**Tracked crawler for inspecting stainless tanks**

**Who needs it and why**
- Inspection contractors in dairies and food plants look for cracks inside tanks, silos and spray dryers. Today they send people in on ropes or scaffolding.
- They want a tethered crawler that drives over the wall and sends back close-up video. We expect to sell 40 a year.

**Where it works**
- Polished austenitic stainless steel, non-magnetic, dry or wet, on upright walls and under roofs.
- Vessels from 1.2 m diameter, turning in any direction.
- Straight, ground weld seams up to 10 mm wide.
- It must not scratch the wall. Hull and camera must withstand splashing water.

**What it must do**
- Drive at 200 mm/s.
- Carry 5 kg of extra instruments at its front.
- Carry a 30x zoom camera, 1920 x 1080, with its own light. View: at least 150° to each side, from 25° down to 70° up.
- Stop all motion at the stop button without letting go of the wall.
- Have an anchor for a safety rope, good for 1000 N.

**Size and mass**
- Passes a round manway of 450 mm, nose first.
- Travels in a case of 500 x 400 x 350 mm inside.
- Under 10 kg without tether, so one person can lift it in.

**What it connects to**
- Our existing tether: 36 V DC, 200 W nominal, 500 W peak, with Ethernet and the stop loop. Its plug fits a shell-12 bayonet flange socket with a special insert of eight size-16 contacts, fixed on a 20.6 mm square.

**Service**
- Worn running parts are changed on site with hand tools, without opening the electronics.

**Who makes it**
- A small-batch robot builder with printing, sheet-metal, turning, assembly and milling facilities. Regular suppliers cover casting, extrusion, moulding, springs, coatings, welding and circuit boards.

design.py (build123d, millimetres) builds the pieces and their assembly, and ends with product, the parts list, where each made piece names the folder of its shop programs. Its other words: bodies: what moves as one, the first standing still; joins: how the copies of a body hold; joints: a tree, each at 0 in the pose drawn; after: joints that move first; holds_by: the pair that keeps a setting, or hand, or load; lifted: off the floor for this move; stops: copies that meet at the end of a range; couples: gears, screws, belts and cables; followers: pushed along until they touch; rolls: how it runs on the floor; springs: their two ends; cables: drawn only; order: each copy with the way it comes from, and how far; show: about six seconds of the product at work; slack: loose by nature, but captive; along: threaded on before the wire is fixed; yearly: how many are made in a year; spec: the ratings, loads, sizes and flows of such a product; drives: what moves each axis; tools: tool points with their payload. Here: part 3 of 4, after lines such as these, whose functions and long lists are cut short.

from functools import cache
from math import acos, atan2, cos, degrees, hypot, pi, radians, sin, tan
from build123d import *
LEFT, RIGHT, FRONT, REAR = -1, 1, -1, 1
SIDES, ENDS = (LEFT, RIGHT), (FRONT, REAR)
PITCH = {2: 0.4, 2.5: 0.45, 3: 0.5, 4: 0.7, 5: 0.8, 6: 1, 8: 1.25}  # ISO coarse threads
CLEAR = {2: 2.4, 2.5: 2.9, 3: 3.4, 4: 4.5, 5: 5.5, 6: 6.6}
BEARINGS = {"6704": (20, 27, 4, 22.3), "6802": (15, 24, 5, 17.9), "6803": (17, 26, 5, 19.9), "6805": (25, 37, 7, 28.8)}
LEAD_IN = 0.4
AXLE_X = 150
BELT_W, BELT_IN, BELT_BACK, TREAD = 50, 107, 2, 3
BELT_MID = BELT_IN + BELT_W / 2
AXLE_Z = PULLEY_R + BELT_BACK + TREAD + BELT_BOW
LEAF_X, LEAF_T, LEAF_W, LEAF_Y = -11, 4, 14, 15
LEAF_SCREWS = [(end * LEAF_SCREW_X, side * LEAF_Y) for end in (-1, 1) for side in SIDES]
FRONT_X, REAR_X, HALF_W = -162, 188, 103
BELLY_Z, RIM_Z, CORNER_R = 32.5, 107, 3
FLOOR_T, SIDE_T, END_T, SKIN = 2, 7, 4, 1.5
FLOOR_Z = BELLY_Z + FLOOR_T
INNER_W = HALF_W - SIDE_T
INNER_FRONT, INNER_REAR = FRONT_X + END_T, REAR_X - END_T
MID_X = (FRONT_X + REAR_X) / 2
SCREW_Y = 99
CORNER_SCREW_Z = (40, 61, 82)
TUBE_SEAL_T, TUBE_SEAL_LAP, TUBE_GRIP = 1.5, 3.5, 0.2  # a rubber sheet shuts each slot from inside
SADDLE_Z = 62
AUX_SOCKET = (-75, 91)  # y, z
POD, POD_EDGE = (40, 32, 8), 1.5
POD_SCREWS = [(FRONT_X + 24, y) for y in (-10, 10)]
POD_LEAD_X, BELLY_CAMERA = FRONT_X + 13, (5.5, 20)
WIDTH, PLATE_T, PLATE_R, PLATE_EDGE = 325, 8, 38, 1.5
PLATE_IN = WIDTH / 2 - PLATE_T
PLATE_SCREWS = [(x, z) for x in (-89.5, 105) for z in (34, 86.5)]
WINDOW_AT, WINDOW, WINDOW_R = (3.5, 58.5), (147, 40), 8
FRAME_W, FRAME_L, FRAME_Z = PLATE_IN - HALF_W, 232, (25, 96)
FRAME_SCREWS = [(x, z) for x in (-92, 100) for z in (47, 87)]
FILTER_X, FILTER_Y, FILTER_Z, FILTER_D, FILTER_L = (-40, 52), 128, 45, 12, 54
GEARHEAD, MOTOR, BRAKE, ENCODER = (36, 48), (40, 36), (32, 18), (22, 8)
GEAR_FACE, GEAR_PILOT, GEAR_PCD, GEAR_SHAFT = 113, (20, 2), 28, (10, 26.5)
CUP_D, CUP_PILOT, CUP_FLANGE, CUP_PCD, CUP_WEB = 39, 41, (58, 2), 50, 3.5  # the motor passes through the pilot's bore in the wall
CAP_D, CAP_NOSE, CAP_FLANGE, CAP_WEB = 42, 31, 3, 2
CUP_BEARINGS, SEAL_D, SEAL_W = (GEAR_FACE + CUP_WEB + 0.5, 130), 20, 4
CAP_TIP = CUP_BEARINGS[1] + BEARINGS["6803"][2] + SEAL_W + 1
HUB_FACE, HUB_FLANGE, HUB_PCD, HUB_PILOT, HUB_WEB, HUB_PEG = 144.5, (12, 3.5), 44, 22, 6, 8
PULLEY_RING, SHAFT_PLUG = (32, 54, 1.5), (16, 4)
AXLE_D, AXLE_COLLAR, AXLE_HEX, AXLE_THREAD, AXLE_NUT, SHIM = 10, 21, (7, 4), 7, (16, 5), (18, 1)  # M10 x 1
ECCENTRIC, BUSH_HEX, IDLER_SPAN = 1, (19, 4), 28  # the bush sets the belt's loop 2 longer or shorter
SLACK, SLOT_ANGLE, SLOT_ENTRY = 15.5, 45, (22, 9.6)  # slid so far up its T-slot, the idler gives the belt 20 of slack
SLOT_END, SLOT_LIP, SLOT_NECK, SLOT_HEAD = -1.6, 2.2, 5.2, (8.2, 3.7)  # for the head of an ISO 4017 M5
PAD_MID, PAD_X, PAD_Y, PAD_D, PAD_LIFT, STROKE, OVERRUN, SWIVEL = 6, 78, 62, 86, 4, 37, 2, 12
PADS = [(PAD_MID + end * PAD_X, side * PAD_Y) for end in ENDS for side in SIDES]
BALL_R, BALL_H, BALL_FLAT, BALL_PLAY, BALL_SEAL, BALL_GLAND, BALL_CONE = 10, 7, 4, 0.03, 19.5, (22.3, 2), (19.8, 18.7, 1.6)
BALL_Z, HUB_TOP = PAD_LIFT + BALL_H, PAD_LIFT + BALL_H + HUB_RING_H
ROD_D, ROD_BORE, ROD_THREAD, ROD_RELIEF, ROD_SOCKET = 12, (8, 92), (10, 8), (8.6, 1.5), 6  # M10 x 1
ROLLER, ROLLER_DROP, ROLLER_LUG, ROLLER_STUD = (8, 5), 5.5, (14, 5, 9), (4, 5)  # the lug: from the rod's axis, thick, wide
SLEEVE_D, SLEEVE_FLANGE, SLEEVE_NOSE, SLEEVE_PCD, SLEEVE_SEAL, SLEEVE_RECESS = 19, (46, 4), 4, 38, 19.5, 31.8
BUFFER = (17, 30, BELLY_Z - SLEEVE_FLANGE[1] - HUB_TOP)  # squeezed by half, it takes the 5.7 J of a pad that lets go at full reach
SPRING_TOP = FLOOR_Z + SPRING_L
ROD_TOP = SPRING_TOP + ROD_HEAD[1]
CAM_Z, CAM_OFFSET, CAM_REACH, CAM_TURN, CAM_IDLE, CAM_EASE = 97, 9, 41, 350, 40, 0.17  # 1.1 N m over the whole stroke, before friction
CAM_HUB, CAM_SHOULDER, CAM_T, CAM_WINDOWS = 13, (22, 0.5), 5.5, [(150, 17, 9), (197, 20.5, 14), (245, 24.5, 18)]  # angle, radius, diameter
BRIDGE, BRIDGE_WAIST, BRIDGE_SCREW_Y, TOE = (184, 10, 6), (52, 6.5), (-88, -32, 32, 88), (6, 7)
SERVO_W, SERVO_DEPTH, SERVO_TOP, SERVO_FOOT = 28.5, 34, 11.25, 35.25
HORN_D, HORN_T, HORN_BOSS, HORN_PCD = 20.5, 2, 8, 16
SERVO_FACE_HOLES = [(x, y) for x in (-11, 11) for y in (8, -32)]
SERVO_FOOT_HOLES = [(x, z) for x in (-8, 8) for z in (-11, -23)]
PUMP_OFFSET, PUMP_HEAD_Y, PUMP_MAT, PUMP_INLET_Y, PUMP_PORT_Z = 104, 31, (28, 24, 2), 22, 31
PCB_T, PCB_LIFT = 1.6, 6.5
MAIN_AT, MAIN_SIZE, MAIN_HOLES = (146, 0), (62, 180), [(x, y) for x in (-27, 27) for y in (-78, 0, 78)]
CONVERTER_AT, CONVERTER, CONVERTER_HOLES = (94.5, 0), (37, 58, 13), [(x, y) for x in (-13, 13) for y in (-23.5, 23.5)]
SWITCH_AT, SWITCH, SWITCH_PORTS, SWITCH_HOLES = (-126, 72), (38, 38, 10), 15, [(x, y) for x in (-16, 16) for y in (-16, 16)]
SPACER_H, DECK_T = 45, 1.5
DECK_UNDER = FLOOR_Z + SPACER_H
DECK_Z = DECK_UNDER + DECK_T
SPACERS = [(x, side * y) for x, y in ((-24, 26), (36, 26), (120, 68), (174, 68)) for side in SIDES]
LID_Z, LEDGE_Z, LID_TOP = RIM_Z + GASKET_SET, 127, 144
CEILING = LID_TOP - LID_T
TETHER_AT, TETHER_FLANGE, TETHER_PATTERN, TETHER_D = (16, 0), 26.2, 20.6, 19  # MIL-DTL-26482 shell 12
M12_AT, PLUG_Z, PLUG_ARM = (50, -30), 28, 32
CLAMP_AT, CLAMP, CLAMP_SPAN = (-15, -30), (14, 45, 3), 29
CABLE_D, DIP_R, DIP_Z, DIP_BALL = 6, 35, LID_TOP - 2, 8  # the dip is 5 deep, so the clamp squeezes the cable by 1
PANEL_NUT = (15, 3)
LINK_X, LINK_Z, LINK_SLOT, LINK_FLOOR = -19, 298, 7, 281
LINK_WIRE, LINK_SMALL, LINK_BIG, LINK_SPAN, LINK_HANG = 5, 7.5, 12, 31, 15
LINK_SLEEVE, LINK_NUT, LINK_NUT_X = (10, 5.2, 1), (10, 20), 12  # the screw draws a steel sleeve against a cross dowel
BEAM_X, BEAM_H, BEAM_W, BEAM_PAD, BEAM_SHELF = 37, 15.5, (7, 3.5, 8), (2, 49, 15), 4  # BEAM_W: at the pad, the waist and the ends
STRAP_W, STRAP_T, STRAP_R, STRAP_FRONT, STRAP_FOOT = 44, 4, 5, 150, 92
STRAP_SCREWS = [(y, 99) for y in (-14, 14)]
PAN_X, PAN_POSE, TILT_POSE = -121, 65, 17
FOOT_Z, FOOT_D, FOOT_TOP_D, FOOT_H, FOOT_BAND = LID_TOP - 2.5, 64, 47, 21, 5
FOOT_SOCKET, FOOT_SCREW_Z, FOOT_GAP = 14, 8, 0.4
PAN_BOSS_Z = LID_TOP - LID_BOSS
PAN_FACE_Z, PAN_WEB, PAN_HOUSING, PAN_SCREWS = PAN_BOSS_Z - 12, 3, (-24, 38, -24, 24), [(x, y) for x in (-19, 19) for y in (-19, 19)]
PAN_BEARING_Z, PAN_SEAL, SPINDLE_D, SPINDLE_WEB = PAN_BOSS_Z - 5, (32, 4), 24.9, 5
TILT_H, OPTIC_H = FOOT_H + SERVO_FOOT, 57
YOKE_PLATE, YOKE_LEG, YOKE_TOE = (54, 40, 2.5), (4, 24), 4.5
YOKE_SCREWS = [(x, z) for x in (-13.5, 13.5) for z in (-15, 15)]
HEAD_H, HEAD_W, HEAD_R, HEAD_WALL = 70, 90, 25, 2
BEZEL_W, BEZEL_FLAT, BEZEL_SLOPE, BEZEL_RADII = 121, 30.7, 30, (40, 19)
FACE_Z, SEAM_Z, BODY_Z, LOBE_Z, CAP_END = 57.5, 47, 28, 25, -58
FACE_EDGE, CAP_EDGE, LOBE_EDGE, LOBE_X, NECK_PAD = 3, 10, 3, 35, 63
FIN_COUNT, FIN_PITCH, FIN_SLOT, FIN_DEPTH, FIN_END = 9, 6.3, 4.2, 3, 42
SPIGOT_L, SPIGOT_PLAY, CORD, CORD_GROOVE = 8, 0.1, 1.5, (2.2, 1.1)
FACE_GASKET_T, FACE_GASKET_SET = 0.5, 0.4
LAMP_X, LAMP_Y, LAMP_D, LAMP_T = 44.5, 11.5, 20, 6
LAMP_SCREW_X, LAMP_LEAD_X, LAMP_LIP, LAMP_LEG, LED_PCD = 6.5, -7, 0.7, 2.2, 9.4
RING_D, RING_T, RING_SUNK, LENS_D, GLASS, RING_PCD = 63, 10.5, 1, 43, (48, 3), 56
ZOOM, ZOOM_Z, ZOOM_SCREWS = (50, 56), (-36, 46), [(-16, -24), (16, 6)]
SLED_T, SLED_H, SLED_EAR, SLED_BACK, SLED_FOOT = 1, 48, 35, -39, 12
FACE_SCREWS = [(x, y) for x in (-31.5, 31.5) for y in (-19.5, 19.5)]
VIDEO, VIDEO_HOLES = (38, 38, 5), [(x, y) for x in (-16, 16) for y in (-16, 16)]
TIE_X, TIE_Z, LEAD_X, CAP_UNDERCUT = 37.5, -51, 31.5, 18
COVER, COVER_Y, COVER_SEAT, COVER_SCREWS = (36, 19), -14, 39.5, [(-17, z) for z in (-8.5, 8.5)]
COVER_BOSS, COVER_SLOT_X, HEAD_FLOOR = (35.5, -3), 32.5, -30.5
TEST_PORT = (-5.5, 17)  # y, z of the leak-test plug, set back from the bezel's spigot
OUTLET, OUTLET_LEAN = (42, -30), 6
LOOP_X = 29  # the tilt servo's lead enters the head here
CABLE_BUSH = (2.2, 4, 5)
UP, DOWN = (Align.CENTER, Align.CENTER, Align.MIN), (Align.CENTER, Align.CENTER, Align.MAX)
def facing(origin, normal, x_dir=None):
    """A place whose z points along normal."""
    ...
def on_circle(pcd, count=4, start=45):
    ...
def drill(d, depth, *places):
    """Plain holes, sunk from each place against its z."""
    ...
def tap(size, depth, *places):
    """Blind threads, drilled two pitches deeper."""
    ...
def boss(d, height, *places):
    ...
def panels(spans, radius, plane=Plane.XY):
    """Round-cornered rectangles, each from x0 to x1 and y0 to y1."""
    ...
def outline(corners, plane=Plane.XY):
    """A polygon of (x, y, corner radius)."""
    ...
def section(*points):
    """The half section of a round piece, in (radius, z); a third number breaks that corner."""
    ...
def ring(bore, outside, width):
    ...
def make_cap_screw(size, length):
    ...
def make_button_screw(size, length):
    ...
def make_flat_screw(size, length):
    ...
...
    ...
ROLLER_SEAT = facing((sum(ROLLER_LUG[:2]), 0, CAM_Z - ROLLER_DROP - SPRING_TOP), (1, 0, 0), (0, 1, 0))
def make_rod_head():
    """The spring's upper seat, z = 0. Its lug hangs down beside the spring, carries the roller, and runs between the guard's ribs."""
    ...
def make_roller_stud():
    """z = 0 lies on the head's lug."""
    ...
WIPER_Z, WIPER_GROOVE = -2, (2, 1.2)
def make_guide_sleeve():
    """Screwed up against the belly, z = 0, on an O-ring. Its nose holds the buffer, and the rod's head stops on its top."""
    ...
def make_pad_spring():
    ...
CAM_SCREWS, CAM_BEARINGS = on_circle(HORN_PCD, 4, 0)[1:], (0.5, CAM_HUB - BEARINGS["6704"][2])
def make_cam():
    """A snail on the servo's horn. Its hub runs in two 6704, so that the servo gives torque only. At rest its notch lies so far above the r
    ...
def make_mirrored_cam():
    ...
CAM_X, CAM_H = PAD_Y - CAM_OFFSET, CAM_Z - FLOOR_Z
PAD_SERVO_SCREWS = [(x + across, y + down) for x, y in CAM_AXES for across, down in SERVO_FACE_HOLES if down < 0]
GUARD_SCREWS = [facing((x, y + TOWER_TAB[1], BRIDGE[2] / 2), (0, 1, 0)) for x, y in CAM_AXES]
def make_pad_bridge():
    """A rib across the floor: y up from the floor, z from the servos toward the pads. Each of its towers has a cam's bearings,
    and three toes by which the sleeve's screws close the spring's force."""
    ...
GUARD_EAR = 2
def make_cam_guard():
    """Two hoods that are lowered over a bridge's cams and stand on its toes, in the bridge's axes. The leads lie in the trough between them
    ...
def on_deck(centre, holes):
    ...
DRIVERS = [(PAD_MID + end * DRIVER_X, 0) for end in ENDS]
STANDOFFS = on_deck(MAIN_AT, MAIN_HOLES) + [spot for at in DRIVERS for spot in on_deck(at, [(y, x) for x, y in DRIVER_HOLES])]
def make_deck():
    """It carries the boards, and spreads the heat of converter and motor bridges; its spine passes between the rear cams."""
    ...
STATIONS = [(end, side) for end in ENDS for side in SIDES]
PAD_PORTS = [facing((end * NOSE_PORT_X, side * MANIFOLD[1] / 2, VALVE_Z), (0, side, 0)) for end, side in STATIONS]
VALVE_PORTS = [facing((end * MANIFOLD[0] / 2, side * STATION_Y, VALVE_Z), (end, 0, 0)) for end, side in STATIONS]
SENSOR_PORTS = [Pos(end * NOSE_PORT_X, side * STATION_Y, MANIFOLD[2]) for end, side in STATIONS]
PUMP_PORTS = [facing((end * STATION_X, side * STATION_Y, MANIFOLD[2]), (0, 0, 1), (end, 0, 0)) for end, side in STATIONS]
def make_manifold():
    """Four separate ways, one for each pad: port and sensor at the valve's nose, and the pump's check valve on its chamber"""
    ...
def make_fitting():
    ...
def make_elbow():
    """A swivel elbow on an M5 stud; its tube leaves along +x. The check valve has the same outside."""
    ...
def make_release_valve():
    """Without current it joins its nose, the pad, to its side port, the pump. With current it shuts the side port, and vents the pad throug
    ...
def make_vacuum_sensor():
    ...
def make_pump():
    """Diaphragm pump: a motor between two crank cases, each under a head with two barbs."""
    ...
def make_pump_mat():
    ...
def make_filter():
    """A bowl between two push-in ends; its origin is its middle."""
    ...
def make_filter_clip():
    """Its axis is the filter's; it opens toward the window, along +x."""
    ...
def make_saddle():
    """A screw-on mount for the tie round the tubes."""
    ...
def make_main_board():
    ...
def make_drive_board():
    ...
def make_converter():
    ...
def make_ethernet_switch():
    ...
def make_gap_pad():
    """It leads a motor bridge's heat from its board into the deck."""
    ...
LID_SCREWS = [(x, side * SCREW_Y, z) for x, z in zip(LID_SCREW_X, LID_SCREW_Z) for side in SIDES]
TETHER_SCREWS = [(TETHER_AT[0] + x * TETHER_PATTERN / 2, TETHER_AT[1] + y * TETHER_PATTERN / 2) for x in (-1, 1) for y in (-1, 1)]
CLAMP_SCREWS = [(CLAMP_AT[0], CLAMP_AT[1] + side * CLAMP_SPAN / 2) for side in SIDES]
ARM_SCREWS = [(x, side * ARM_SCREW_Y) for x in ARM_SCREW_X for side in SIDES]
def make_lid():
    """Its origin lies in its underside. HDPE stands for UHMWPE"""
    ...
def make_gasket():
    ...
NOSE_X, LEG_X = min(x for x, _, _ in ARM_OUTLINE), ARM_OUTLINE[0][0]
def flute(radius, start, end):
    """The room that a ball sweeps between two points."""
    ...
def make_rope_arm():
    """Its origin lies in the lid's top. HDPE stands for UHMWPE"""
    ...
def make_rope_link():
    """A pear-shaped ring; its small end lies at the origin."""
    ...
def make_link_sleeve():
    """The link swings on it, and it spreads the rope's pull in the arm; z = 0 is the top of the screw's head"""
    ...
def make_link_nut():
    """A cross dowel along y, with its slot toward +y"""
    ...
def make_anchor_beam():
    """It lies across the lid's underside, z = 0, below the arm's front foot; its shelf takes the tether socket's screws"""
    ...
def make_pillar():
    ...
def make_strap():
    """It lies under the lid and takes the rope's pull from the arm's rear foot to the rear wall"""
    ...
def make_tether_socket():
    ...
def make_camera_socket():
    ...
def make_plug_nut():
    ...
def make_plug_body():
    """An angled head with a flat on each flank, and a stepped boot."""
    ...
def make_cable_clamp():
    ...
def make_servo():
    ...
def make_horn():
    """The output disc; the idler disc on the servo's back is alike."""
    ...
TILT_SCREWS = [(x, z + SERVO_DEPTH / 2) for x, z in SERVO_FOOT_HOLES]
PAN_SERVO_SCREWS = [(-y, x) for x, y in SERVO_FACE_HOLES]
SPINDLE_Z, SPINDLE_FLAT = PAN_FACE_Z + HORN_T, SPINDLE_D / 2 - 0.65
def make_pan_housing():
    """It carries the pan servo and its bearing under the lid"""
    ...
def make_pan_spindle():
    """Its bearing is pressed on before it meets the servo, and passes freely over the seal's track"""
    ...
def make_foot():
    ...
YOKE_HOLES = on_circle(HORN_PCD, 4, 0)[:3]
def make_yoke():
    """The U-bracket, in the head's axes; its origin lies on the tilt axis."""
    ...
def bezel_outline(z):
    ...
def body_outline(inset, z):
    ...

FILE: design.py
def spigot(z, groove_z):
    """What reaches into the head's body, with the groove for its O-ring"""
    with BuildPart() as part:
        extrude(body_outline(HEAD_WALL + SPIGOT_PLAY, z), SPIGOT_L)
        extrude(body_outline(0, groove_z), CORD_GROOVE[0] / 2, both=True, mode=Mode.SUBTRACT)
        extrude(body_outline(HEAD_WALL + CORD_GROOVE[1], groove_z), CORD_GROOVE[0] / 2, both=True)
    return part.part


LAMPS = [(x * LAMP_X, y * LAMP_Y) for x in SIDES for y in SIDES]
LAMP_Z = FACE_Z - LAMP_LIP - LAMP_T
RING_Z, SPIGOT_Z = FACE_Z - RING_SUNK, BODY_Z - SPIGOT_L
CORD_Z = SPIGOT_Z + 3
LEAD_HOLES = [(side * LEAD_X, 0) for side in SIDES]


def from_behind(spots, z):
    return [facing((x, y, z), (0, 0, -1)) for x, y in spots]


def lamp_slots():
    """Room for the lamp boards"""
    with BuildSketch() as sketch:
        with Locations(*[(side * LAMP_X, 0) for side in SIDES]):
            SlotCenterToCenter(2 * LAMP_Y, LAMP_D + 0.8, rotation=90)
    return sketch.sketch


def zoom_room(z):
    return panels([(-ZOOM[0] / 2 - 3.5, ZOOM[0] / 2 + 3.5, -ZOOM[1] / 2 - 0.5, ZOOM[1] / 2 + 0.5)], 5.5, Plane.XY.offset(z))


def make_face_gasket():
    with BuildPart() as part:
        with BuildSketch():
            add(bezel_outline(0))
            add([zoom_room(0), lamp_slots()], mode=Mode.SUBTRACT)
            Rectangle(2 * LAMP_X, 8, mode=Mode.SUBTRACT)
            with Locations(*FACE_SCREWS):
                Circle(CLEAR[3] / 2, mode=Mode.SUBTRACT)
        extrude(amount=FACE_GASKET_T)
    return part.part


def make_face_plate():
    with BuildPart() as part:
        extrude(bezel_outline(FACE_Z), SEAM_Z + FACE_GASKET_SET - FACE_Z)
        fillet(part.edges().group_by(Axis.Z)[-1], FACE_EDGE)
        drill(LAMP_D - 0.6, FACE_Z - SEAM_Z, *from_behind(LAMPS, SEAM_Z))
        drill(LAMP_D + 0.1, FACE_Z - LAMP_LIP - SEAM_Z, *from_behind(LAMPS, SEAM_Z))
        extrude(lamp_slots(), LAMP_Z, mode=Mode.SUBTRACT)
        drill(RING_D + 0.1, RING_SUNK, (0, 0, FACE_Z))
        drill(GLASS[0] - 0.4, RING_SUNK + CORD_GROOVE[1], (0, 0, FACE_Z))
        drill(LENS_D, FACE_Z - SEAM_Z, (0, 0, FACE_Z))
        drill(CLEAR[2.5], RING_Z - SEAM_Z, *from_behind(on_circle(RING_PCD), SEAM_Z))
        drill(4.8, 5.5, *from_behind(on_circle(RING_PCD), SEAM_Z))
        tap(3, 7.9, *from_behind(FACE_SCREWS, SEAM_Z))
    return part.part


def make_bezel():
    with BuildPart() as part:
        extrude(bezel_outline(LOBE_Z), SEAM_Z - LOBE_Z)
        fillet(part.edges().group_by(Axis.Z)[0], LOBE_EDGE)
        with BuildSketch(Plane.XY.offset(LOBE_Z)):  # the finned lobes reach back beside the body
            add(body_outline(-0.2, 0))
            Rectangle(2 * LOBE_X, 2 * HEAD_H)
        extrude(amount=BODY_Z - LOBE_Z, mode=Mode.SUBTRACT)
        with BuildSketch(Plane.XY.offset(LOBE_Z)):
            for k in range(FIN_COUNT):
                y = (k - FIN_COUNT // 2) * FIN_PITCH
                rim = bezel_outline(0).intersect(Edge.make_line((0, y), (BEZEL_W, y)))[0].length
                with Locations(*[(side * (rim - FIN_DEPTH + 10), y) for side in SIDES]):
                    SlotOverall(20, FIN_SLOT)
        extrude(amount=FIN_END - LOBE_Z, mode=Mode.SUBTRACT)
        add(spigot(SPIGOT_Z, CORD_Z))
        extrude(zoom_room(SPIGOT_Z), SEAM_Z - SPIGOT_Z, mode=Mode.SUBTRACT)
        lead = LAMP_X + LAMP_LEAD_X + 3
        extrude(panels([(-lead, lead, -4, 4)], 3.5, Plane.XY.offset(SEAM_Z)), -12, mode=Mode.SUBTRACT)  # way for the lamps' leads
        drill(CLEAR[3], SEAM_Z - SPIGOT_Z, *from_behind(FACE_SCREWS, SPIGOT_Z))
        drill(CABLE_BUSH[1], SEAM_Z - SPIGOT_Z, *from_behind(LEAD_HOLES, SPIGOT_Z))
        tap(4, 11, *from_behind([(side * TIE_X, 0) for side in SIDES], SPIGOT_Z))
        tap(2, 5.5, *[(side * (LAMP_X + LAMP_SCREW_X), 0, SEAM_Z) for side in SIDES])
    return part.part


def cover_outline(more):
    with BuildSketch(Plane((COVER_SEAT, COVER_Y, 0), x_dir=(0, 0, -1), z_dir=(1, 0, 0))) as sketch:
        SlotOverall(COVER[0] + 2 * more, COVER[1] + 2 * more)
    return sketch.sketch


def make_head_body():
    boss_x, boss_y = COVER_BOSS
    with BuildPart() as part:
        extrude(body_outline(0, -BODY_Z), 2 * BODY_Z)
        with BuildSketch(Plane.XZ.offset(HEAD_H / 2)):  # a round pad for the bracket, flush with the underside
            Circle(NECK_PAD / 2)
            Rectangle(NECK_PAD + 1, 2 * BODY_Z, mode=Mode.INTERSECT)
        extrude(amount=-HEAD_H / 2 - HEAD_FLOOR)
        with BuildSketch(Plane.XY.offset(-BODY_Z)) as room:  # thick above the bracket and behind the cable cover
            add(body_outline(HEAD_WALL, 0))
            add(outline([(-HEAD_W, HEAD_FLOOR, 0), (boss_x, HEAD_FLOOR, 0), (boss_x, boss_y, 0), (HEAD_W, boss_y, 0), (HEAD_W, HEAD_H, 0), (-HEAD_W, HEAD_H, 0)]), mode=Mode.INTERSECT)
            fillet([corner for corner in room.vertices() if corner.Y < HEAD_FLOOR + 0.1 or (corner.X > boss_x - 0.1 and corner.Y < boss_y + 0.1 and (corner.X, corner.Y) != COVER_BOSS)], 5.2)
        extrude(amount=2 * BODY_Z, mode=Mode.SUBTRACT)
        for z in (-BODY_Z, SPIGOT_Z - 0.5):
            extrude(body_outline(HEAD_WALL, z), SPIGOT_L + 0.5, mode=Mode.SUBTRACT)
        extrude(cover_outline(0.2), HEAD_W, mode=Mode.SUBTRACT)
        with BuildSketch(Plane((COVER_SLOT_X, COVER_Y - 2, 0), x_dir=(0, 1, 0), z_dir=(1, 0, 0))):
            SlotOverall(COVER[1] + 3, CABLE_D + 1)
        extrude(amount=HEAD_W, mode=Mode.SUBTRACT)
        drill(2.5, COVER_SEAT - boss_x, *[facing((COVER_SEAT, y, z), (1, 0, 0)) for y, z in COVER_SCREWS])
        port = facing((HEAD_W / 2, *TEST_PORT), (1, 0, 0))
        drill(2, 5, port)
        drill(2 - PITCH[2], HEAD_W / 2 - boss_x, port)
        drill(3, HEAD_H / 2 + HEAD_FLOOR, *[facing((x, -HEAD_H / 2, z), (0, -1, 0)) for x, z in YOKE_SCREWS])
        drill(CABLE_BUSH[1], 10, facing((LOOP_X, -HEAD_H / 2, 0), (0, -1, 0)))
    return part.part


OUTLET_WAY = Vector(sin(radians(OUTLET_LEAN)), -cos(radians(OUTLET_LEAN)), 0)


def make_cable_cover():
    mouth = facing((*OUTLET, 0), OUTLET_WAY)
    with BuildPart() as body:
        extrude(body_outline(-0.1, -BODY_Z), 2 * BODY_Z)
        extrude(cover_outline(0), HEAD_W, mode=Mode.SUBTRACT)
    with BuildPart() as part:
        extrude(cover_outline(0), HEAD_W)
        extrude(body_outline(0, -BODY_Z), 2 * BODY_Z, mode=Mode.INTERSECT)
        add(flute(CABLE_D / 2 + 2.2, Vector(OUTLET) + OUTLET_WAY * 6, Vector(OUTLET) - OUTLET_WAY * 12))
        drill(20, 20, mouth * Pos(0, 0, 20))
        add(body, mode=Mode.SUBTRACT)
        drill(CABLE_D + 0.2, 24, mouth)
        screws = [facing((HEAD_W / 2, y, z), (1, 0, 0)) for y, z in COVER_SCREWS]
        drill(CLEAR[2.5], HEAD_W / 2 - COVER_SEAT, *screws)
        drill(4.9, HEAD_W / 2 - COVER_SEAT - 2, *screws)
    return part.part


def make_rear_cap():
    ties = [(side * TIE_X, 0) for side in SIDES]
    with BuildPart() as part:
        extrude(body_outline(0, CAP_END), -BODY_Z - CAP_END)
        fillet(part.edges().group_by(Axis.Z)[0], CAP_EDGE)
        add(spigot(-BODY_Z, -CORD_Z))
        extrude(body_outline(HEAD_WALL + 2.2, TIE_Z + 3), -SPIGOT_Z - TIE_Z, mode=Mode.SUBTRACT)
        extrude(body_outline(HEAD_WALL, TIE_Z + 3), CAP_UNDERCUT, mode=Mode.SUBTRACT)
        extrude(panels([(-32, 32, -28, 28)], 16, Plane.XY.offset(CAP_END + 2.5)), CAP_EDGE, mode=Mode.SUBTRACT)
        drill(CLEAR[4], TIE_Z + 3 - CAP_END, *from_behind(ties, CAP_END))
        drill(7.5, TIE_Z - CAP_END, *from_behind(ties, CAP_END))
    return part.part


def make_head_cord():
    """An O-ring, stretched round a spigot."""
    inset = HEAD_WALL + CORD_GROOVE[1] / 2
    with BuildPart() as part:
        with BuildSketch(Plane.XZ):
            with Locations((HEAD_W / 2 - inset, 0)):
                Circle(CORD / 2)
        sweep(path=body_outline(inset, 0).wire())
    return part.part

def make_lens_ring():
    rim, lens, seat = RING_D / 2, LENS_D / 2, GLASS[1] + CORD_GROOVE[1]
    with BuildPart() as part:
        revolve(section((GLASS[0] / 2 + 0.1, 0), (rim, 0, LEAD_IN), (rim, RING_T, 2), (rim - 3.5, RING_T), (rim - 3.5, RING_T - 1), (lens + 2, RING_T - 1),
                        (lens + 2, RING_T - 2.5), (lens, RING_T - 2.5, 0.5), (lens, seat), (GLASS[0] / 2 - 0.2, seat), (GLASS[0] / 2 - 0.2, GLASS[1]), (GLASS[0] / 2 + 0.1, GLASS[1])))
        tap(2.5, 5, *from_behind(on_circle(RING_PCD), 0))
    return part.part


def make_glass():
    with BuildPart() as part:
        Cylinder(GLASS[0] / 2, GLASS[1], align=UP)
    return part.part


def make_optic():
    """Three lenses in one, on three legs."""
    with BuildPart() as part:
        Cylinder(LAMP_D / 2, LAMP_T, align=UP)
        with Locations((0, 0, LAMP_T)), PolarLocations(LED_PCD / 2 + 0.4, 3, 90):
            Cone(3.2, 4.3, 0.8, align=DOWN, mode=Mode.SUBTRACT)
        boss(1.6, LAMP_LEG, *[(x, y, -LAMP_LEG) for x, y in on_circle(LAMP_D - 3, 3, 90)])
    return part.part


def make_lamp_board():
    with BuildPart() as part:
        with BuildSketch():
            SlotCenterToCenter(2 * LAMP_Y, LAMP_D, rotation=90)
        extrude(amount=PCB_T)
        drill(2.2, PCB_T, (LAMP_SCREW_X, 0, PCB_T))
    return part.part


def make_zoom_block():
    width, height = ZOOM
    with BuildPart() as part:
        extrude(panels([(-width / 2, width / 2, -height / 2, height / 2)], 6, Plane.XY.offset(ZOOM_Z[0])), ZOOM_Z[1] - ZOOM_Z[0])
        boss(LENS_D - 1, 8, (0, 0, ZOOM_Z[1]))
        drill(34, 2, (0, 0, ZOOM_Z[1] + 8))
        drill(36, 0.7, (0, 0, ZOOM_Z[1] + 6.7))
        drill(2, 4, *[facing((side * width / 2, side * y, z), (side, 0, 0)) for side in SIDES for y, z in ZOOM_SCREWS])
    return part.part


def make_zoom_lens():
    with BuildPart() as part:
        revolve(section((0, 0), (18, 0), (18, 0.5), (10, 1.6), (10, 1.3), (6, 1.7), (6, 1.4), (0, 1.8)))
    return part.part


SLED_IN = ZOOM[0] / 2 + 0.05
SLED_SIDES = [Pos(), Rot(0, 0, 180)]
ZOOM_HOLES = [facing((SLED_IN + SLED_T, y, z), (1, 0, 0)) for y, z in ZOOM_SCREWS]


def make_sled():
    """One of two Z-brackets that carry zoom block and video board"""
    out, back, t = SLED_IN + SLED_T, SLED_BACK - SLED_T, SLED_T
    with BuildPart() as part:
        extrude(outline([(SLED_FOOT, back, 0), (out, back, 2 * t), (out, SPIGOT_Z - t, t), (SLED_EAR, SPIGOT_Z - t, 0), (SLED_EAR, SPIGOT_Z, 0), (SLED_IN, SPIGOT_Z, 2 * t),
                         (SLED_IN, SLED_BACK, t), (SLED_FOOT, SLED_BACK, 0)], Plane.XZ), SLED_H / 2, both=True)
        drill(CLEAR[3], t, *[(x, y, SPIGOT_Z) for x, y in FACE_SCREWS if x > 0])
        drill(CLEAR[4], t, (LEAD_X, 0, SPIGOT_Z))
        drill(CLEAR[2], t, *[(x, y, SLED_BACK) for x, y in VIDEO_HOLES if x > 0])
        drill(CLEAR[2], t, *ZOOM_HOLES)
    return part.part


def make_video_board():
    """Encoder and lamp switch on four pillars; z = 0 is the sled"""
    with BuildPart() as part:
        boss(4, 4, *[(x, y, -4) for x, y in VIDEO_HOLES])
        with Locations((0, 0, -4)):
            Box(VIDEO[0], VIDEO[1], PCB_T, align=DOWN)
            Box(15, 15, PCB_T + 2, align=DOWN)
        with Locations(*[(side * 15, 0, -4) for side in SIDES]):
            Box(6, 22, VIDEO[2], align=DOWN)
        drill(2, 4, *VIDEO_HOLES)
    return part.part


# ---------------------------------------------------------------- Where each copy lies
def beside(side, x, out, z=AXLE_Z):
    """On one side of the robot, with z outward and y up."""
    return facing((x, side * out, z), (0, side, 0), (-side, 0, 0))


def both_sides(out, *spots):
    return [beside(side, x, out, z) for side in SIDES for x, z in spots]


def flipped(places):
    return [place * Rot(180, 0, 0) for place in places]


def above(spots, z):
    return [Pos(x, y, z) for x, y in spots]


def below(spots, z):
    return flipped(above(spots, z))


def within(frames, places):
    return [frame * place for frame in frames for place in places]


def along(frames, z):
    return within(frames, [Pos(0, 0, z)])


DRIVE_AXLE, IDLER, IDLER_AXLE = (AXLE_X, AXLE_Z), (-AXLE_X, AXLE_Z), (-AXLE_X, AXLE_Z - ECCENTRIC)
FRONT_WALL = facing((INNER_FRONT, 0, BELLY_Z), (-1, 0, 0), (0, -1, 0))
REAR_WALL = facing((INNER_REAR, 0, BELLY_Z), (1, 0, 0), (0, 1, 0))
BELTS = [beside(LEFT, 0, -side * BELT_MID) for side in SIDES]
TUBE_SEALS = [beside(LEFT, 0, out) for out in (HALF_W - SKIN - TUBE_SEAL_T, SKIN - HALF_W)]
FILTERS = [facing((x, side * FILTER_Y, FILTER_Z), (side, 0, 0), (0, side, 0)) for side in SIDES for x in FILTER_X]
MOTORS = [beside(side, AXLE_X, GEAR_FACE - GEARHEAD[1]) * Rot(0, 0, -side * 90) for side in SIDES]
BRIDGES = [facing((PAD_MID + end * (PAD_X - CAM_REACH), 0, FLOOR_Z), (end, 0, 0), (0, end, 0)) for end in ENDS]
PAD_SERVOS = [bridge * Pos(end * side * CAM_X, CAM_H) for end, bridge in zip(ENDS, BRIDGES) for side in SIDES]
CAMS, CAM_HANDS = along(PAD_SERVOS, HORN_T), [end * side for end, side in STATIONS]
PAD_AXES = [Location((x, y, 0), (0, 0, 0 if x < PAD_MID else 180)) for x, y in PADS]  # x points to the cam
ROLLERS = within(along(PAD_AXES, SPRING_TOP), [ROLLER_SEAT])
SLOT_WAY = cos(radians(SLOT_ANGLE)), 0, sin(radians(SLOT_ANGLE))
MANIFOLD_AT = Pos(PAD_MID, 0, FLOOR_Z)
PUMPS = [Location((end * PUMP_OFFSET, 0, FLOOR_Z + PUMP_MAT[2]), (0, 0, 90 + end * 90)) for end in ENDS]
PCB_Z = DECK_Z + PCB_LIFT
DRIVE_BOARDS = [Location((x, y, PCB_Z), (0, 0, 90 * end)) for end, (x, y) in zip(ENDS, DRIVERS)]
SWITCH_Z = BELLY_Z + DECK_T + PCB_LIFT
PAN_SERVO = facing((PAN_X, 0, PAN_FACE_Z), (0, 0, 1), (0, 1, 0))
PAN = Location((PAN_X, 0, FOOT_Z), (0, 0, PAN_POSE))
SPINDLE = PAN * Pos(0, 0, SPINDLE_Z - FOOT_Z)
TILT_SERVO = PAN * facing((0, SERVO_DEPTH / 2, TILT_H), (0, 1, 0), (-1, 0, 0))
TILT = PAN * Location((0, 0, TILT_H), (0, TILT_POSE, 0)) * facing((0, 0, 0), (-1, 0, 0), (0, -1, 0))
TILT_DISCS = [TILT * facing((side * SERVO_DEPTH / 2, 0, 0), (side, 0, 0), (0, 0, -side)) for side in SIDES]
HEAD = TILT * Pos(0, OPTIC_H)
LAMP_BOARDS = [HEAD * Location((side * LAMP_X, 0, SEAM_Z), (0, 0, 90 - side * 90)) for side in SIDES]
PLUG = Pos(*M12_AT, LID_TOP)

PLACES = {
    "Floor": [Pos(0, 0, BELLY_Z)],
    "Left wall": [beside(LEFT, 0, INNER_W)],
    "Right wall": [beside(RIGHT, 0, INNER_W)],
    "Front tube seal": TUBE_SEALS,
    "Rear tube seal": TUBE_SEALS,
    "Front wall": [FRONT_WALL],
    "Rear wall": [REAR_WALL],
    "Floor screw": below(FLOOR_SCREWS, BELLY_Z),
    "Corner screw": within([FRONT_WALL, REAR_WALL], above([(side * SCREW_Y, z - BELLY_Z) for side in SIDES for z in CORNER_SCREW_Z], END_T - 2.5)),
    "Payload socket": [facing((FRONT_X, *AUX_SOCKET), (-1, 0, 0), (0, 1, 0))],
    "Belly pod": [Pos(FRONT_X, 0, BELLY_Z)],
    "Belly camera": [facing((FRONT_X + POD[0], 0, BELLY_Z - POD[2] / 2), (1, 0, 0))],
    "Pod screw": above(POD_SCREWS, FLOOR_Z),
    "Left frame": [beside(LEFT, 0, HALF_W)],
    "Right frame": [beside(RIGHT, 0, HALF_W)],
    "Frame insert": flipped(both_sides(HALF_W, *FRAME_SCREWS)),
    "Frame screw": flipped(both_sides(INNER_W, *FRAME_SCREWS)),
    "Plate insert": both_sides(PLATE_IN, *PLATE_SCREWS),
    "Left plate": [beside(LEFT, 0, PLATE_IN)],
    "Right plate": [beside(RIGHT, 0, PLATE_IN)],
    "Pane": both_sides(PLATE_IN, WINDOW_AT),
    "Plate screw": both_sides(WIDTH / 2, IDLER_AXLE, *PLATE_SCREWS),
    "Belt": BELTS,
    "Tread": BELTS,
    "Belt spring": above([(LEAF_X, side * BELT_MID + flank * LEAF_Y) for side in SIDES for flank in SIDES], leaf_hump()),
    "Belt spring insert": below([(LEAF_X + x, side * BELT_MID + y) for side in SIDES for x, y in LEAF_SCREWS], FRAME_Z[0]),
    "Belt spring screw": below([(LEAF_X + x, side * BELT_MID + y) for side in SIDES for x, y in LEAF_SCREWS], FRAME_Z[0] - LEAF_T),
    "Drive cup": both_sides(HALF_W, DRIVE_AXLE),
    "Bearing cap": both_sides(CAP_START, DRIVE_AXLE),
    "Cup screw": within(both_sides(CAP_START, DRIVE_AXLE), above(on_circle(CUP_PCD), CAP_FLANGE)),
    "Gearhead": both_sides(GEAR_FACE, DRIVE_AXLE),
    "Gearhead shaft": both_sides(GEAR_FACE, DRIVE_AXLE),
    "Drive motor": MOTORS,
    "Drive brake": along(MOTORS, -MOTOR[1]),
    "Drive encoder": along(MOTORS, -MOTOR[1] - BRAKE[1]),
    "Gearhead screw": within(both_sides(GEAR_FACE, DRIVE_AXLE), above(GEAR_SCREWS, CUP_WEB)),
    "Cup bearing outer": within(both_sides(0, DRIVE_AXLE), [Pos(0, 0, out) for out in CUP_BEARINGS]),
    "Cup bearing inner": within(both_sides(0, DRIVE_AXLE), [Pos(0, 0, out) for out in CUP_BEARINGS]),
    "Shaft seal": both_sides(CAP_TIP - SEAL_W - 0.5, DRIVE_AXLE),
    "Drive shaft": both_sides(SHAFT_START, DRIVE_AXLE),
    "Shaft plug": both_sides(SHAFT_START + SHAFT_END - 0.5, DRIVE_AXLE),
    "Drive pulley": both_sides(BELT_IN, DRIVE_AXLE),
    "Pulley ring": both_sides(HUB_FACE + HUB_WEB, DRIVE_AXLE),
    "Pulley screw": within(both_sides(HUB_FACE + HUB_WEB, DRIVE_AXLE), above(HUB_PEGS, PULLEY_RING[2])),
    "Idler axle": both_sides(HALF_W, IDLER_AXLE),
    "Axle screw": [facing((-AXLE_X, side * (HALF_W - SLOT_LIP), IDLER_AXLE[1]), (0, -side, 0), SLOT_WAY) for side in SIDES],
    "Idler pulley": both_sides(BELT_IN, IDLER),
    "Idler bearing outer": within(both_sides(BELT_IN, IDLER), [Pos(0, 0, z) for z in IDLER_BEARINGS]),
    "Idler bearing inner": within(both_sides(BELT_IN, IDLER), [Pos(0, 0, z) for z in IDLER_BEARINGS]),
    "Bearing spacer": both_sides(BELT_IN + BEARINGS["6802"][2], IDLER),
    "Axle shim": both_sides(BELT_IN - SHIM[1], IDLER),
    "Idler bush": both_sides(BELT_IN, IDLER),
    "Axle nut": both_sides(BELT_IN + BUSH_TOP, IDLER_AXLE),
    "Filter clip": FILTERS,
    "Clip screw": below([(x, side * FILTER_Y) for side in SIDES for x in FILTER_X], FRAME_Z[0]),
    "Filter": FILTERS,
    "Tube saddle": both_sides(HALF_W, (MID_X, SADDLE_Z)),
    "Saddle screw": both_sides(HALF_W + 5, (MID_X, SADDLE_Z)),
    "Guide sleeve": along(PAD_AXES, BELLY_Z),
    "Sleeve seal": above(PADS, BELLY_Z - CORD_GROOVE[1] / 2),
    "Sleeve screw": below(SLEEVE_SCREWS, BELLY_Z - SLEEVE_FLANGE[1]),
    "Rod wiper": above(PADS, BELLY_Z + WIPER_Z),
    "Pad buffer": above(PADS, HUB_TOP),
    "Pad spring": above(PADS, FLOOR_Z),
    "Pad rod": along(PAD_AXES, BALL_Z),
    "Rod head": along(PAD_AXES, SPRING_TOP),
    "Rod fitting": within(PAD_AXES, [Location((0, 0, ROD_TOP), (0, 0, 180))]),
    "Roller stud": ROLLERS,
    "Cam roller": along(ROLLERS, 0.5),
    "Hub seal": above(PADS, BALL_Z - BALL_GLAND[1] + CORD / 2),
    "Pad hub": above(PADS, BALL_Z),
    "Hub ring": above(PADS, BALL_Z),
    "Pad disc": above(PADS, PAD_LIFT),
    "Pad face": above(PADS, PAD_LIFT),
    "Pad bridge": BRIDGES,
    "Bridge screw": below(BRIDGE_SCREWS, BELLY_Z),
    "Cam bearing outer": within(CAMS, [Pos(0, 0, z) for z in CAM_BEARINGS]),
    "Cam bearing inner": within(CAMS, [Pos(0, 0, z) for z in CAM_BEARINGS]),
    "Pad servo": PAD_SERVOS,
    "Pad servo horn": PAD_SERVOS,
    "Pad servo screw": within(BRIDGES, above(PAD_SERVO_SCREWS, BRIDGE[2])),
    "Cam": [cam for cam, hand in zip(CAMS, CAM_HANDS) if hand > 0],
    "Mirrored cam": [cam for cam, hand in zip(CAMS, CAM_HANDS) if hand < 0],
    "Cam screw": [cam * Pos(hand * x, y, CAM_HUB) for cam, hand in zip(CAMS, CAM_HANDS) for x, y in CAM_SCREWS],
    "Cam guard": BRIDGES,
    "Guard screw": within(BRIDGES, along(GUARD_SCREWS, GUARD_EAR)),
    "Deck spacer": above(SPACERS, FLOOR_Z),
    "Spacer screw": below(SPACERS, BELLY_Z),
    "Deck": [Pos(0, 0, DECK_UNDER)],
    "Deck screw": above(SPACERS, DECK_Z),
    "Manifold": [MANIFOLD_AT],
    "Manifold screw": below(MANIFOLD_SCREWS, BELLY_Z),
    "Check valve": within([MANIFOLD_AT], PUMP_PORTS),
    "Manifold fitting": within([MANIFOLD_AT], PAD_PORTS),
    "Release valve": within([MANIFOLD_AT], VALVE_PORTS),
    "Vacuum sensor": within([MANIFOLD_AT], SENSOR_PORTS),
    "Pump mat": above(PUMP_FEET, FLOOR_Z),
    "Pump": PUMPS,
    "Pump screw": below(PUMP_FEET, BELLY_Z),
    "Board standoff": above(STANDOFFS, DECK_UNDER) + above(SWITCH_FEET, BELLY_Z),
    "Main board": above([MAIN_AT], PCB_Z),
    "Gap pad": above(DRIVERS, DECK_Z),
    "Drive board": DRIVE_BOARDS,
    "Ethernet switch": above([SWITCH_AT], SWITCH_Z),
    "Board screw": above(STANDOFFS, PCB_Z + PCB_T) + above(SWITCH_FEET, SWITCH_Z + PCB_T),
    "Converter": above([CONVERTER_AT], DECK_Z),
    "Converter screw": below(on_deck(CONVERTER_AT, CONVERTER_HOLES), DECK_UNDER),
    "Gasket": [Pos(0, 0, RIM_Z)],
    "Lid": [Pos(0, 0, LID_Z)],
    "Short lid screw": [Pos(*spot) for spot in LID_SCREWS[:2]],
    "Long lid screw": [Pos(*spot) for spot in LID_SCREWS[2:]],
    "Strap": [Pos(0, 0, CEILING)],
    "Strap screw": [facing((REAR_X, y, z), (1, 0, 0)) for y, z in STRAP_SCREWS],
    "Rope arm": [Pos(0, 0, LID_TOP)],
    "Anchor beam": [Pos(0, 0, CEILING)],
    "Pillar": above(PILLARS, FLOOR_Z),
    "Pillar screw": below(PILLARS, BELLY_Z),
    "Arm screw": below(ARM_SCREWS[:2], CEILING - BEAM_H) + below(ARM_SCREWS[2:], CEILING - STRAP_T),
    "Rope link": [facing((LINK_X, 0, LINK_Z), (1, 0, 0), (0, 1, 0)) * Rot(0, 0, -LINK_HANG)],
    "Link screw": [facing((NOSE_X, 0, LINK_Z), (-1, 0, 0))],
    "Link sleeve": [facing((NOSE_X, 0, LINK_Z), (-1, 0, 0))],
    "Link nut": [Pos(LINK_NUT_X, 0, LINK_Z)],
    "Tether socket": above([TETHER_AT], LID_TOP),
    "Socket screw": above(TETHER_SCREWS, LID_TOP + 2),
    "Camera socket": [PLUG],
    "Panel nut": [facing((INNER_FRONT, *AUX_SOCKET), (1, 0, 0), (0, 1, 0)), *below([M12_AT], CEILING)],
    "Plug nut": [PLUG],
    "Plug body": [PLUG],
    "Clamp insert": above(CLAMP_SCREWS, LID_TOP),
    "Cable clamp": above([CLAMP_AT], LID_TOP),
    "Thumb screw": above(CLAMP_SCREWS, LID_TOP + CLAMP[2]),
    "Pan insert": below(on_deck((PAN_X, 0), PAN_SCREWS), PAN_BOSS_Z),
    "Pan seal": [Pos(PAN_X, 0, PAN_BOSS_Z + 3)],
    "Pan housing": [Pos(PAN_X, 0, PAN_FACE_Z)],
    "Pan housing screw": below(on_deck((PAN_X, 0), PAN_SCREWS), PAN_FACE_Z),
    "Pan servo": [PAN_SERVO],
    "Pan servo horn": along([SPINDLE], -HORN_T),
    "Pan servo screw": above(on_deck((PAN_X, 0), PAN_SERVO_SCREWS), PAN_FACE_Z + PAN_WEB),
    "Pan spindle": [SPINDLE],
    "Spindle screw": within([SPINDLE], above(on_circle(HORN_PCD), SPINDLE_WEB)),
    "Pan bearing outer": [Pos(PAN_X, 0, PAN_BEARING_Z)],
    "Pan bearing inner": [Pos(PAN_X, 0, PAN_BEARING_Z)],
    "Foot": [PAN],
    "Foot set screw": [PAN * facing((SPINDLE_FLAT + 12, 0, FOOT_SCREW_Z), (1, 0, 0))],
    "Tilt servo": [TILT_SERVO],
    "Tilt servo horn": TILT_DISCS[:1],
    "Tilt servo idler": TILT_DISCS[1:],
    "Tilt servo screw": within([PAN], below(TILT_SCREWS, FOOT_SOCKET + 3)),
    "Cable bush": [Pos(POD_LEAD_X, 0, BELLY_Z), HEAD * facing((LOOP_X, HEAD_FLOOR + 1, 0), (0, -1, 0)), *within([HEAD], from_behind(LEAD_HOLES, SPIGOT_Z + 3))],
    "Yoke": [TILT],
    "Yoke screw": within(TILT_DISCS, above(YOKE_HOLES, HORN_T + YOKE_LEG[0])),
    "Head screw": [HEAD * facing((x, -HEAD_H / 2 - YOKE_PLATE[2], z), (0, -1, 0)) for x, z in YOKE_SCREWS],
    "Face plate": [HEAD],
    "Optic": [HEAD * Location((x, y, LAMP_Z), (0, 0, 0 if y > 0 else 180)) for x, y in LAMPS],
    "Glass seal": [HEAD * Pos(0, 0, z) for z in (RING_Z - CORD_GROOVE[1] / 2, RING_Z + GLASS[1] + CORD_GROOVE[1] / 2)],
    "Glass": along([HEAD], RING_Z),
    "Lens ring": along([HEAD], RING_Z),
    "Ring screw": within([HEAD], from_behind(on_circle(RING_PCD), SEAM_Z + 5.5)),
    "Face gasket": along([HEAD], SEAM_Z),
    "Bezel": [HEAD],
    "Lamp board": LAMP_BOARDS,
    "Lamp screw": within(LAMP_BOARDS, [Pos(LAMP_SCREW_X, 0, PCB_T)]),
    "Sled": within([HEAD], SLED_SIDES),
    "Video board": along([HEAD], SLED_BACK - SLED_T),
    "Video screw": within([HEAD], above(VIDEO_HOLES, SLED_BACK)),
    "Zoom block": [HEAD],
    "Zoom lens": along([HEAD], ZOOM_Z[1] + 6),
    "Zoom screw": within(within([HEAD], SLED_SIDES), ZOOM_HOLES),
    "Face screw": within([HEAD], from_behind(FACE_SCREWS, SPIGOT_Z - SLED_T)),
    "Head seal": [HEAD * Pos(0, 0, z) for z in (CORD_Z, -CORD_Z)],
    "Head body": [HEAD],
    "Rear cap": [HEAD],
    "Tie screw": within([HEAD], from_behind([(side * TIE_X, 0) for side in SIDES], TIE_Z)),
    "Cable cover": [HEAD],
    "Cover screw": [HEAD * facing((COVER_SEAT + 2, y, z), (1, 0, 0)) for y, z in COVER_SCREWS],
    "Test plug": [HEAD * facing((HEAD_W / 2, *TEST_PORT), (1, 0, 0))],
}


def placed(name, shape):
    return [place * shape for place in PLACES[name]]


if __name__ == "__main__":
    assembly = Compound(children=[
        *placed("Floor", make_floor()),  # Floor
        *placed("Left wall", make_left_wall()),  # Left wall
        *placed("Right wall", make_right_wall()),  # Right wall
        *placed("Front tube seal", make_front_tube_seal()),  # Front tube seal
        *placed("Rear tube seal", make_rear_tube_seal()),  # Rear tube seal
        *placed("Front wall", make_front_wall()),  # Front wall
        *placed("Rear wall", make_rear_wall()),  # Rear wall
        *placed("Floor screw", make_button_screw(3, 8)),  # Floor screw
        *placed("Corner screw", make_cap_screw(2.5, 6)),  # Corner screw
        *placed("Payload socket", make_aux_socket()),  # Payload socket
        *placed("Belly pod", make_belly_pod()),  # Belly pod
        *placed("Belly camera", make_belly_camera()),  # Belly camera
        *placed("Pod screw", make_button_screw(3, 8)),  # Pod screw
        *placed("Left frame", make_left_frame()),  # Left frame
        *placed("Right frame", make_right_frame()),  # Right frame
        *placed("Frame insert", make_insert(4, 8)),  # Frame insert
        *placed("Frame screw", make_cap_screw(4, 14)),  # Frame screw
        *placed("Plate insert", make_insert(4, 8)),  # Plate insert
        *placed("Left plate", make_left_plate()),  # Left plate
        *placed("Right plate", make_right_plate()),  # Right plate
        *placed("Pane", make_pane()),  # Pane
        *placed("Plate screw", make_flat_screw(4, 16)),  # Plate screw
        *placed("Belt", make_belt()),  # Belt
        *placed("Tread", make_tread()),  # Tread
        *placed("Belt spring", make_belt_spring()),  # Belt spring
        *placed("Belt spring insert", make_insert(3, 6)),  # Belt spring insert
        *placed("Belt spring screw", make_button_screw(3, 10)),  # Belt spring screw
        *placed("Drive cup", make_drive_cup()),  # Drive cup
        *placed("Bearing cap", make_bearing_cap()),  # Bearing cap
        *placed("Cup screw", make_cap_screw(4, 12)),  # Cup screw
        *placed("Gearhead", make_gearhead()),  # Gearhead
        *placed("Gearhead shaft", make_gearhead_shaft()),  # Gearhead shaft
        *placed("Drive motor", make_can(*MOTOR)),  # Drive motor
        *placed("Drive brake", make_can(*BRAKE)),  # Drive brake
        *placed("Drive encoder", make_can(*ENCODER)),  # Drive encoder
        *placed("Gearhead screw", make_flat_screw(3, 10)),  # Gearhead screw
        *placed("Cup bearing outer", make_outer_ring("6803")),  # Cup bearing outer
        *placed("Cup bearing inner", make_inner_ring("6803")),  # Cup bearing inner
        *placed("Shaft seal", make_lip_seal(SEAL_D, BEARINGS["6803"][1], SEAL_W)),  # Shaft seal
        *placed("Drive shaft", make_drive_shaft()),  # Drive shaft
        *placed("Shaft plug", make_shaft_plug()),  # Shaft plug
        *placed("Drive pulley", make_drive_pulley()),  # Drive pulley
        *placed("Pulley ring", make_pulley_ring()),  # Pulley ring
        *placed("Pulley screw", make_button_screw(4, 10)),  # Pulley screw
        *placed("Idler axle", make_idler_axle()),  # Idler axle
        *placed("Axle screw", make_hex_bolt(5, 16, 8, 3.5)),  # Axle screw
        *placed("Idler pulley", make_idler_pulley()),  # Idler pulley
        *placed("Idler bearing outer", make_outer_ring("6802")),  # Idler bearing outer
        *placed("Idler bearing inner", make_inner_ring("6802")),  # Idler bearing inner
        *placed("Bearing spacer", make_bearing_spacer()),  # Bearing spacer
        *placed("Axle shim", ring(BEARINGS["6802"][0] + 0.1, *SHIM)),  # Axle shim
        *placed("Idler bush", make_idler_bush()),  # Idler bush
        *placed("Axle nut", make_nut(AXLE_D, *AXLE_NUT)),  # Axle nut
        *placed("Filter clip", make_filter_clip()),  # Filter clip
        *placed("Clip screw", make_button_screw(3, 12)),  # Clip screw
        *placed("Filter", make_filter()),  # Filter
        *placed("Tube saddle", make_saddle()),  # Tube saddle
        *placed("Saddle screw", make_button_screw(3, 10)),  # Saddle screw
        *placed("Guide sleeve", make_guide_sleeve()),  # Guide sleeve
        *placed("Sleeve seal", make_o_ring(SLEEVE_SEAL, CORD)),  # Sleeve seal
        *placed("Sleeve screw", make_button_screw(3, 12)),  # Sleeve screw
        *placed("Rod wiper", make_o_ring(ROD_D - 0.2, CORD)),  # Rod wiper
        *placed("Pad buffer", ring(*BUFFER)),  # Pad buffer

        *placed("Pad spring", make_pad_spring()),  # Pad spring
        *placed("Pad rod", make_pad_rod()),  # Pad rod
        *placed("Rod head", make_rod_head()),  # Rod head
        *placed("Rod fitting", make_elbow()),  # Rod fitting
        *placed("Roller stud", make_roller_stud()),  # Roller stud
        *placed("Cam roller", ring(4.45, *ROLLER)),  # Cam roller
        *placed("Hub seal", make_o_ring(BALL_SEAL, CORD)),  # Hub seal
        *placed("Pad hub", make_pad_hub()),  # Pad hub
        *placed("Hub ring", make_hub_ring()),  # Hub ring
        *placed("Pad disc", make_pad_disc()),  # Pad disc
        *placed("Pad face", make_pad_face()),  # Pad face
        *placed("Pad bridge", make_pad_bridge()),  # Pad bridge
        *placed("Bridge screw", make_button_screw(3, 8)),  # Bridge screw
        *placed("Cam bearing outer", make_outer_ring("6704")),  # Cam bearing outer
        *placed("Cam bearing inner", make_inner_ring("6704")),  # Cam bearing inner
        *placed("Pad servo", make_servo()),  # Pad servo
        *placed("Pad servo horn", make_horn()),  # Pad servo horn
        *placed("Pad servo screw", make_cap_screw(2.5, 10)),  # Pad servo screw
        *placed("Cam", make_cam()),  # Cam
        *placed("Mirrored cam", make_mirrored_cam()),  # Mirrored cam
        *placed("Cam screw", make_cap_screw(2, 16)),  # Cam screw
        *placed("Cam guard", make_cam_guard()),  # Cam guard
        *placed("Guard screw", make_button_screw(3, 6)),  # Guard screw
        *placed("Deck spacer", make_spacer(SPACER_H)),  # Deck spacer
        *placed("Spacer screw", make_button_screw(3, 8)),  # Spacer screw
        *placed("Deck", make_deck()),  # Deck
        *placed("Deck screw", make_button_screw(3, 6)),  # Deck screw
        *placed("Manifold", make_manifold()),  # Manifold
        *placed("Manifold screw", make_button_screw(3, 10)),  # Manifold screw
        *placed("Check valve", make_elbow()),  # Check valve
        *placed("Manifold fitting", make_fitting()),  # Manifold fitting
        *placed("Release valve", make_release_valve()),  # Release valve
        *placed("Vacuum sensor", make_vacuum_sensor()),  # Vacuum sensor
        *placed("Pump mat", make_pump_mat()),  # Pump mat
        *placed("Pump", make_pump()),  # Pump
        *placed("Pump screw", make_button_screw(3, 10)),  # Pump screw
        *placed("Board standoff", ring(3, STANDOFF_D, DECK_T + PCB_LIFT)),  # Board standoff
        *placed("Main board", make_main_board()),  # Main board
        *placed("Gap pad", make_gap_pad()),  # Gap pad
        *placed("Drive board", make_drive_board()),  # Drive board
        *placed("Ethernet switch", make_ethernet_switch()),  # Ethernet switch
        *placed("Board screw", make_button_screw(3, 6)),  # Board screw
        *placed("Converter", make_converter()),  # Converter
        *placed("Converter screw", make_button_screw(3, 6)),  # Converter screw
        *placed("Gasket", make_gasket()),  # Gasket
        *placed("Lid", make_lid()),  # Lid
        *placed("Short lid screw", make_cap_screw(3, 20)),  # Short lid screw
        *placed("Long lid screw", make_cap_screw(3, 40)),  # Long lid screw
        *placed("Strap", make_strap()),  # Strap
        *placed("Strap screw", make_button_screw(4, 8)),  # Strap screw
        *placed("Rope arm", make_rope_arm()),  # Rope arm
        *placed("Anchor beam", make_anchor_beam()),  # Anchor beam
        *placed("Pillar", make_pillar()),  # Pillar
        *placed("Pillar screw", make_button_screw(4, 12)),  # Pillar screw
        *placed("Arm screw", make_hex_bolt(6, 45, 10, 4)),  # Arm screw
        *placed("Rope link", make_rope_link()),  # Rope link
        *placed("Link screw", make_flat_screw(5, 50)),  # Link screw
        *placed("Link sleeve", make_link_sleeve()),  # Link sleeve
        *placed("Link nut", make_link_nut()),  # Link nut
        *placed("Tether socket", make_tether_socket()),  # Tether socket
        *placed("Socket screw", make_cap_screw(3, 10)),  # Socket screw
        *placed("Camera socket", make_camera_socket()),  # Camera socket
        *placed("Panel nut", make_nut(12, *PANEL_NUT)),  # Panel nut
        *placed("Plug nut", make_plug_nut()),  # Plug nut
        *placed("Plug body", make_plug_body()),  # Plug body
        *placed("Clamp insert", make_insert(4, 8)),  # Clamp insert
        *placed("Cable clamp", make_cable_clamp()),  # Cable clamp
        *placed("Thumb screw", make_thumb_screw()),  # Thumb screw
        *placed("Pan insert", make_insert(3, 6)),  # Pan insert
        *placed("Pan seal", make_lip_seal(BEARINGS["6805"][0], *PAN_SEAL)),  # Pan seal
        *placed("Pan housing", make_pan_housing()),  # Pan housing
        *placed("Pan housing screw", make_cap_screw(3, 18)),  # Pan housing screw
        *placed("Pan servo", make_servo()),  # Pan servo
        *placed("Pan servo horn", make_horn()),  # Pan servo horn
        *placed("Pan servo screw", make_cap_screw(2.5, 6)),  # Pan servo screw
        *placed("Pan spindle", make_pan_spindle()),  # Pan spindle
        *placed("Spindle screw", make_cap_screw(2, 8)),  # Spindle screw
        *placed("Pan bearing outer", make_outer_ring("6805")),  # Pan bearing outer
        *placed("Pan bearing inner", make_inner_ring("6805")),  # Pan bearing inner
        *placed("Foot", make_foot()),  # Foot
        *placed("Foot set screw", make_set_screw(4, 12)),  # Foot set screw
        *placed("Tilt servo", make_servo()),  # Tilt servo
        *placed("Tilt servo horn", make_horn()),  # Tilt servo horn
        *placed("Tilt servo idler", make_horn()),  # Tilt servo idler
        *placed("Tilt servo screw", make_cap_screw(2.5, 8)),  # Tilt servo screw
        *placed("Cable bush", ring(CABLE_BUSH[0], CABLE_BUSH[1] + 0.3, CABLE_BUSH[2])),  # Cable bush
        *placed("Yoke", make_yoke()),  # Yoke
        *placed("Yoke screw", make_cap_screw(2, 8)),  # Yoke screw
        *placed("Head screw", make_button_screw(3, 6)),  # Head screw
        *placed("Face plate", make_face_plate()),  # Face plate
        *placed("Optic", make_optic()),  # Optic
        *placed("Glass seal", make_o_ring(44, CORD)),  # Glass seal
        *placed("Glass", make_glass()),  # Glass
        *placed("Lens ring", make_lens_ring()),  # Lens ring
        *placed("Ring screw", make_cap_screw(2.5, 8)),  # Ring screw
        *placed("Face gasket", make_face_gasket()),  # Face gasket
        *placed("Bezel", make_bezel()),  # Bezel
        *placed("Lamp board", make_lamp_board()),  # Lamp board
        *placed("Lamp screw", make_cap_screw(2, 6)),  # Lamp screw
        *placed("Sled", make_sled()),  # Sled
        *placed("Video board", make_video_board()),  # Video board
        *placed("Video screw", make_cap_screw(2, 4)),  # Video screw
        *placed("Zoom block", make_zoom_block()),  # Zoom block
        *placed("Zoom lens", make_zoom_lens()),  # Zoom lens
        *placed("Zoom screw", make_cap_screw(2, 4)),  # Zoom screw
        *placed("Face screw", make_cap_screw(3, 35)),  # Face screw
        *placed("Head seal", make_head_cord()),  # Head seal
        *placed("Head body", make_head_body()),  # Head body
        *placed("Rear cap", make_rear_cap()),  # Rear cap
        *placed("Tie screw", make_cap_screw(4, 80)),  # Tie screw
        *placed("Cable cover", make_cable_cover()),  # Cable cover
        *placed("Cover screw", make_cap_screw(2.5, 6)),  # Cover screw
        *placed("Test plug", make_set_screw(2, 4)),  # Test plug
    ])


# ---------------------------------------------------------------- What the pieces are
ALUMINIUM, ACETAL = "aluminium 6061-T6", "acetal (POM)"
SILVER, DARK, JET = "#a9b3ba anodised", "#54585d anodised", "#17181a anodised"
WHITE, BLACK = "#f3f5f7 plastic", "black plastic"
GEARMOTOR = "brushless DC motor 36 V 70 W with 36 mm planetary gears 103:1, power-off brake and encoder"
BELT = "polyurethane timing belt TK10-K13, 880 x 50, aramid cords, nylon-faced teeth, ground 3 mm silicone backing"
FOLLOWER = "stud cam follower 8 x 5, M4 x 5, on needle rollers, stainless"
THIN_BEARING = "ball bearing 6704-2RS, 20 x 27 x 4"
SERVO = "bus servo X430, 12 V 2.3 A, 4.1 N m stall, metal gears 354:1, absolute encoder"
CAMERA_PLUG = "angled plug M12 Y-coded, 4 data and 4 power contacts, 12 V 6 A"
ZOOM_CAMERA = "zoom block camera 30x, 1920 x 1080, 12 V 4 W"


def made(material, finish):
    return {"material": material, "finish": finish}


def standard(name, finish="stainless steel"):
    return {"bought": name, "finish": finish}


def unit(name, finish, grams, threads=None):
    return {"bought": name, "finish": finish, "grams": grams, **({"threads": threads} if threads else {})}


def sealing_screw(size, length, grams):
    return unit(f"sealing cap screw M{size} x {length}, stainless, O-ring under the head", "stainless steel", grams, [thread(True, size, (0, 0, 0), -length)])


def rubber(name, grams):
    return {**unit(name, "black rubber", grams), "material": "rubber NBR"}


def thread(male, d, start, run, pitch=None):
    """run: its length along z, or a vector."""
    run = run if isinstance(run, tuple) else (0, 0, run)
    return {"male": male, "d": d, "pitch": pitch or PITCH[d], "from": list(start), "to": [a + b for a, b in zip(start, run)]}


M5_STUD = [thread(True, 5, (0, 0, 0), -4)]
FITTING = unit("push-in fitting M5 for 4 mm tube, with seal", "light grey plastic", 3, M5_STUD)
SERVO_CASE = unit(SERVO, "#262626 plastic", 78, [thread(False, 2.5, (x, y, 0), -5) for x, y in SERVO_FACE_HOLES]
                  + [thread(False, 2.5, (x, -SERVO_FOOT, z), (0, 5, 0)) for x, z in SERVO_FOOT_HOLES])
SERVO_HORN = unit(SERVO, "aluminium", 4, [thread(False, 2, (x, y, HORN_T), -HORN_T - 3) for x, y in on_circle(HORN_PCD, 8, 0)])

PIECES = {
    "Floor": made("aluminium 5052-H32", SILVER),
    "Left wall": made(ALUMINIUM, SILVER),
    "Right wall": made(ALUMINIUM, SILVER),
    "Front tube seal": made("rubber EPDM", "#6b6f78 rubber"),
    "Rear tube seal": made("rubber EPDM", "#6b6f78 rubber"),
    "Front wall": made(ALUMINIUM, SILVER),
    "Rear wall": made(ALUMINIUM, SILVER),
    "Floor screw": standard("ISO7380 M3x8"),
    "Corner screw": standard("ISO4762 M2.5x6"),
    "Payload socket": unit("bayonet panel socket 4-pin 36 V 5 A, M12 x 1 shank", "nickel", 12, [thread(True, 12, (0, 0, 0), -10, 1)]),
    "Belly pod": made(ALUMINIUM, "aluminium"),
    "Belly camera": unit("camera module 5.5 x 20, 1280 x 720, 5 V 0.5 W, sealed", "black plastic", 3),
    "Pod screw": standard("ISO7380 M3x8"),
    "Left frame": made("HDPE", WHITE),
    "Right frame": made("HDPE", WHITE),
    "Frame insert": standard("INSERT M4x8", "brass"),
    "Frame screw": standard("ISO4762 M4x14"),
    "Plate insert": standard("INSERT M4x8", "brass"),
    "Left plate": made("HDPE", WHITE),
    "Right plate": made("HDPE", WHITE),
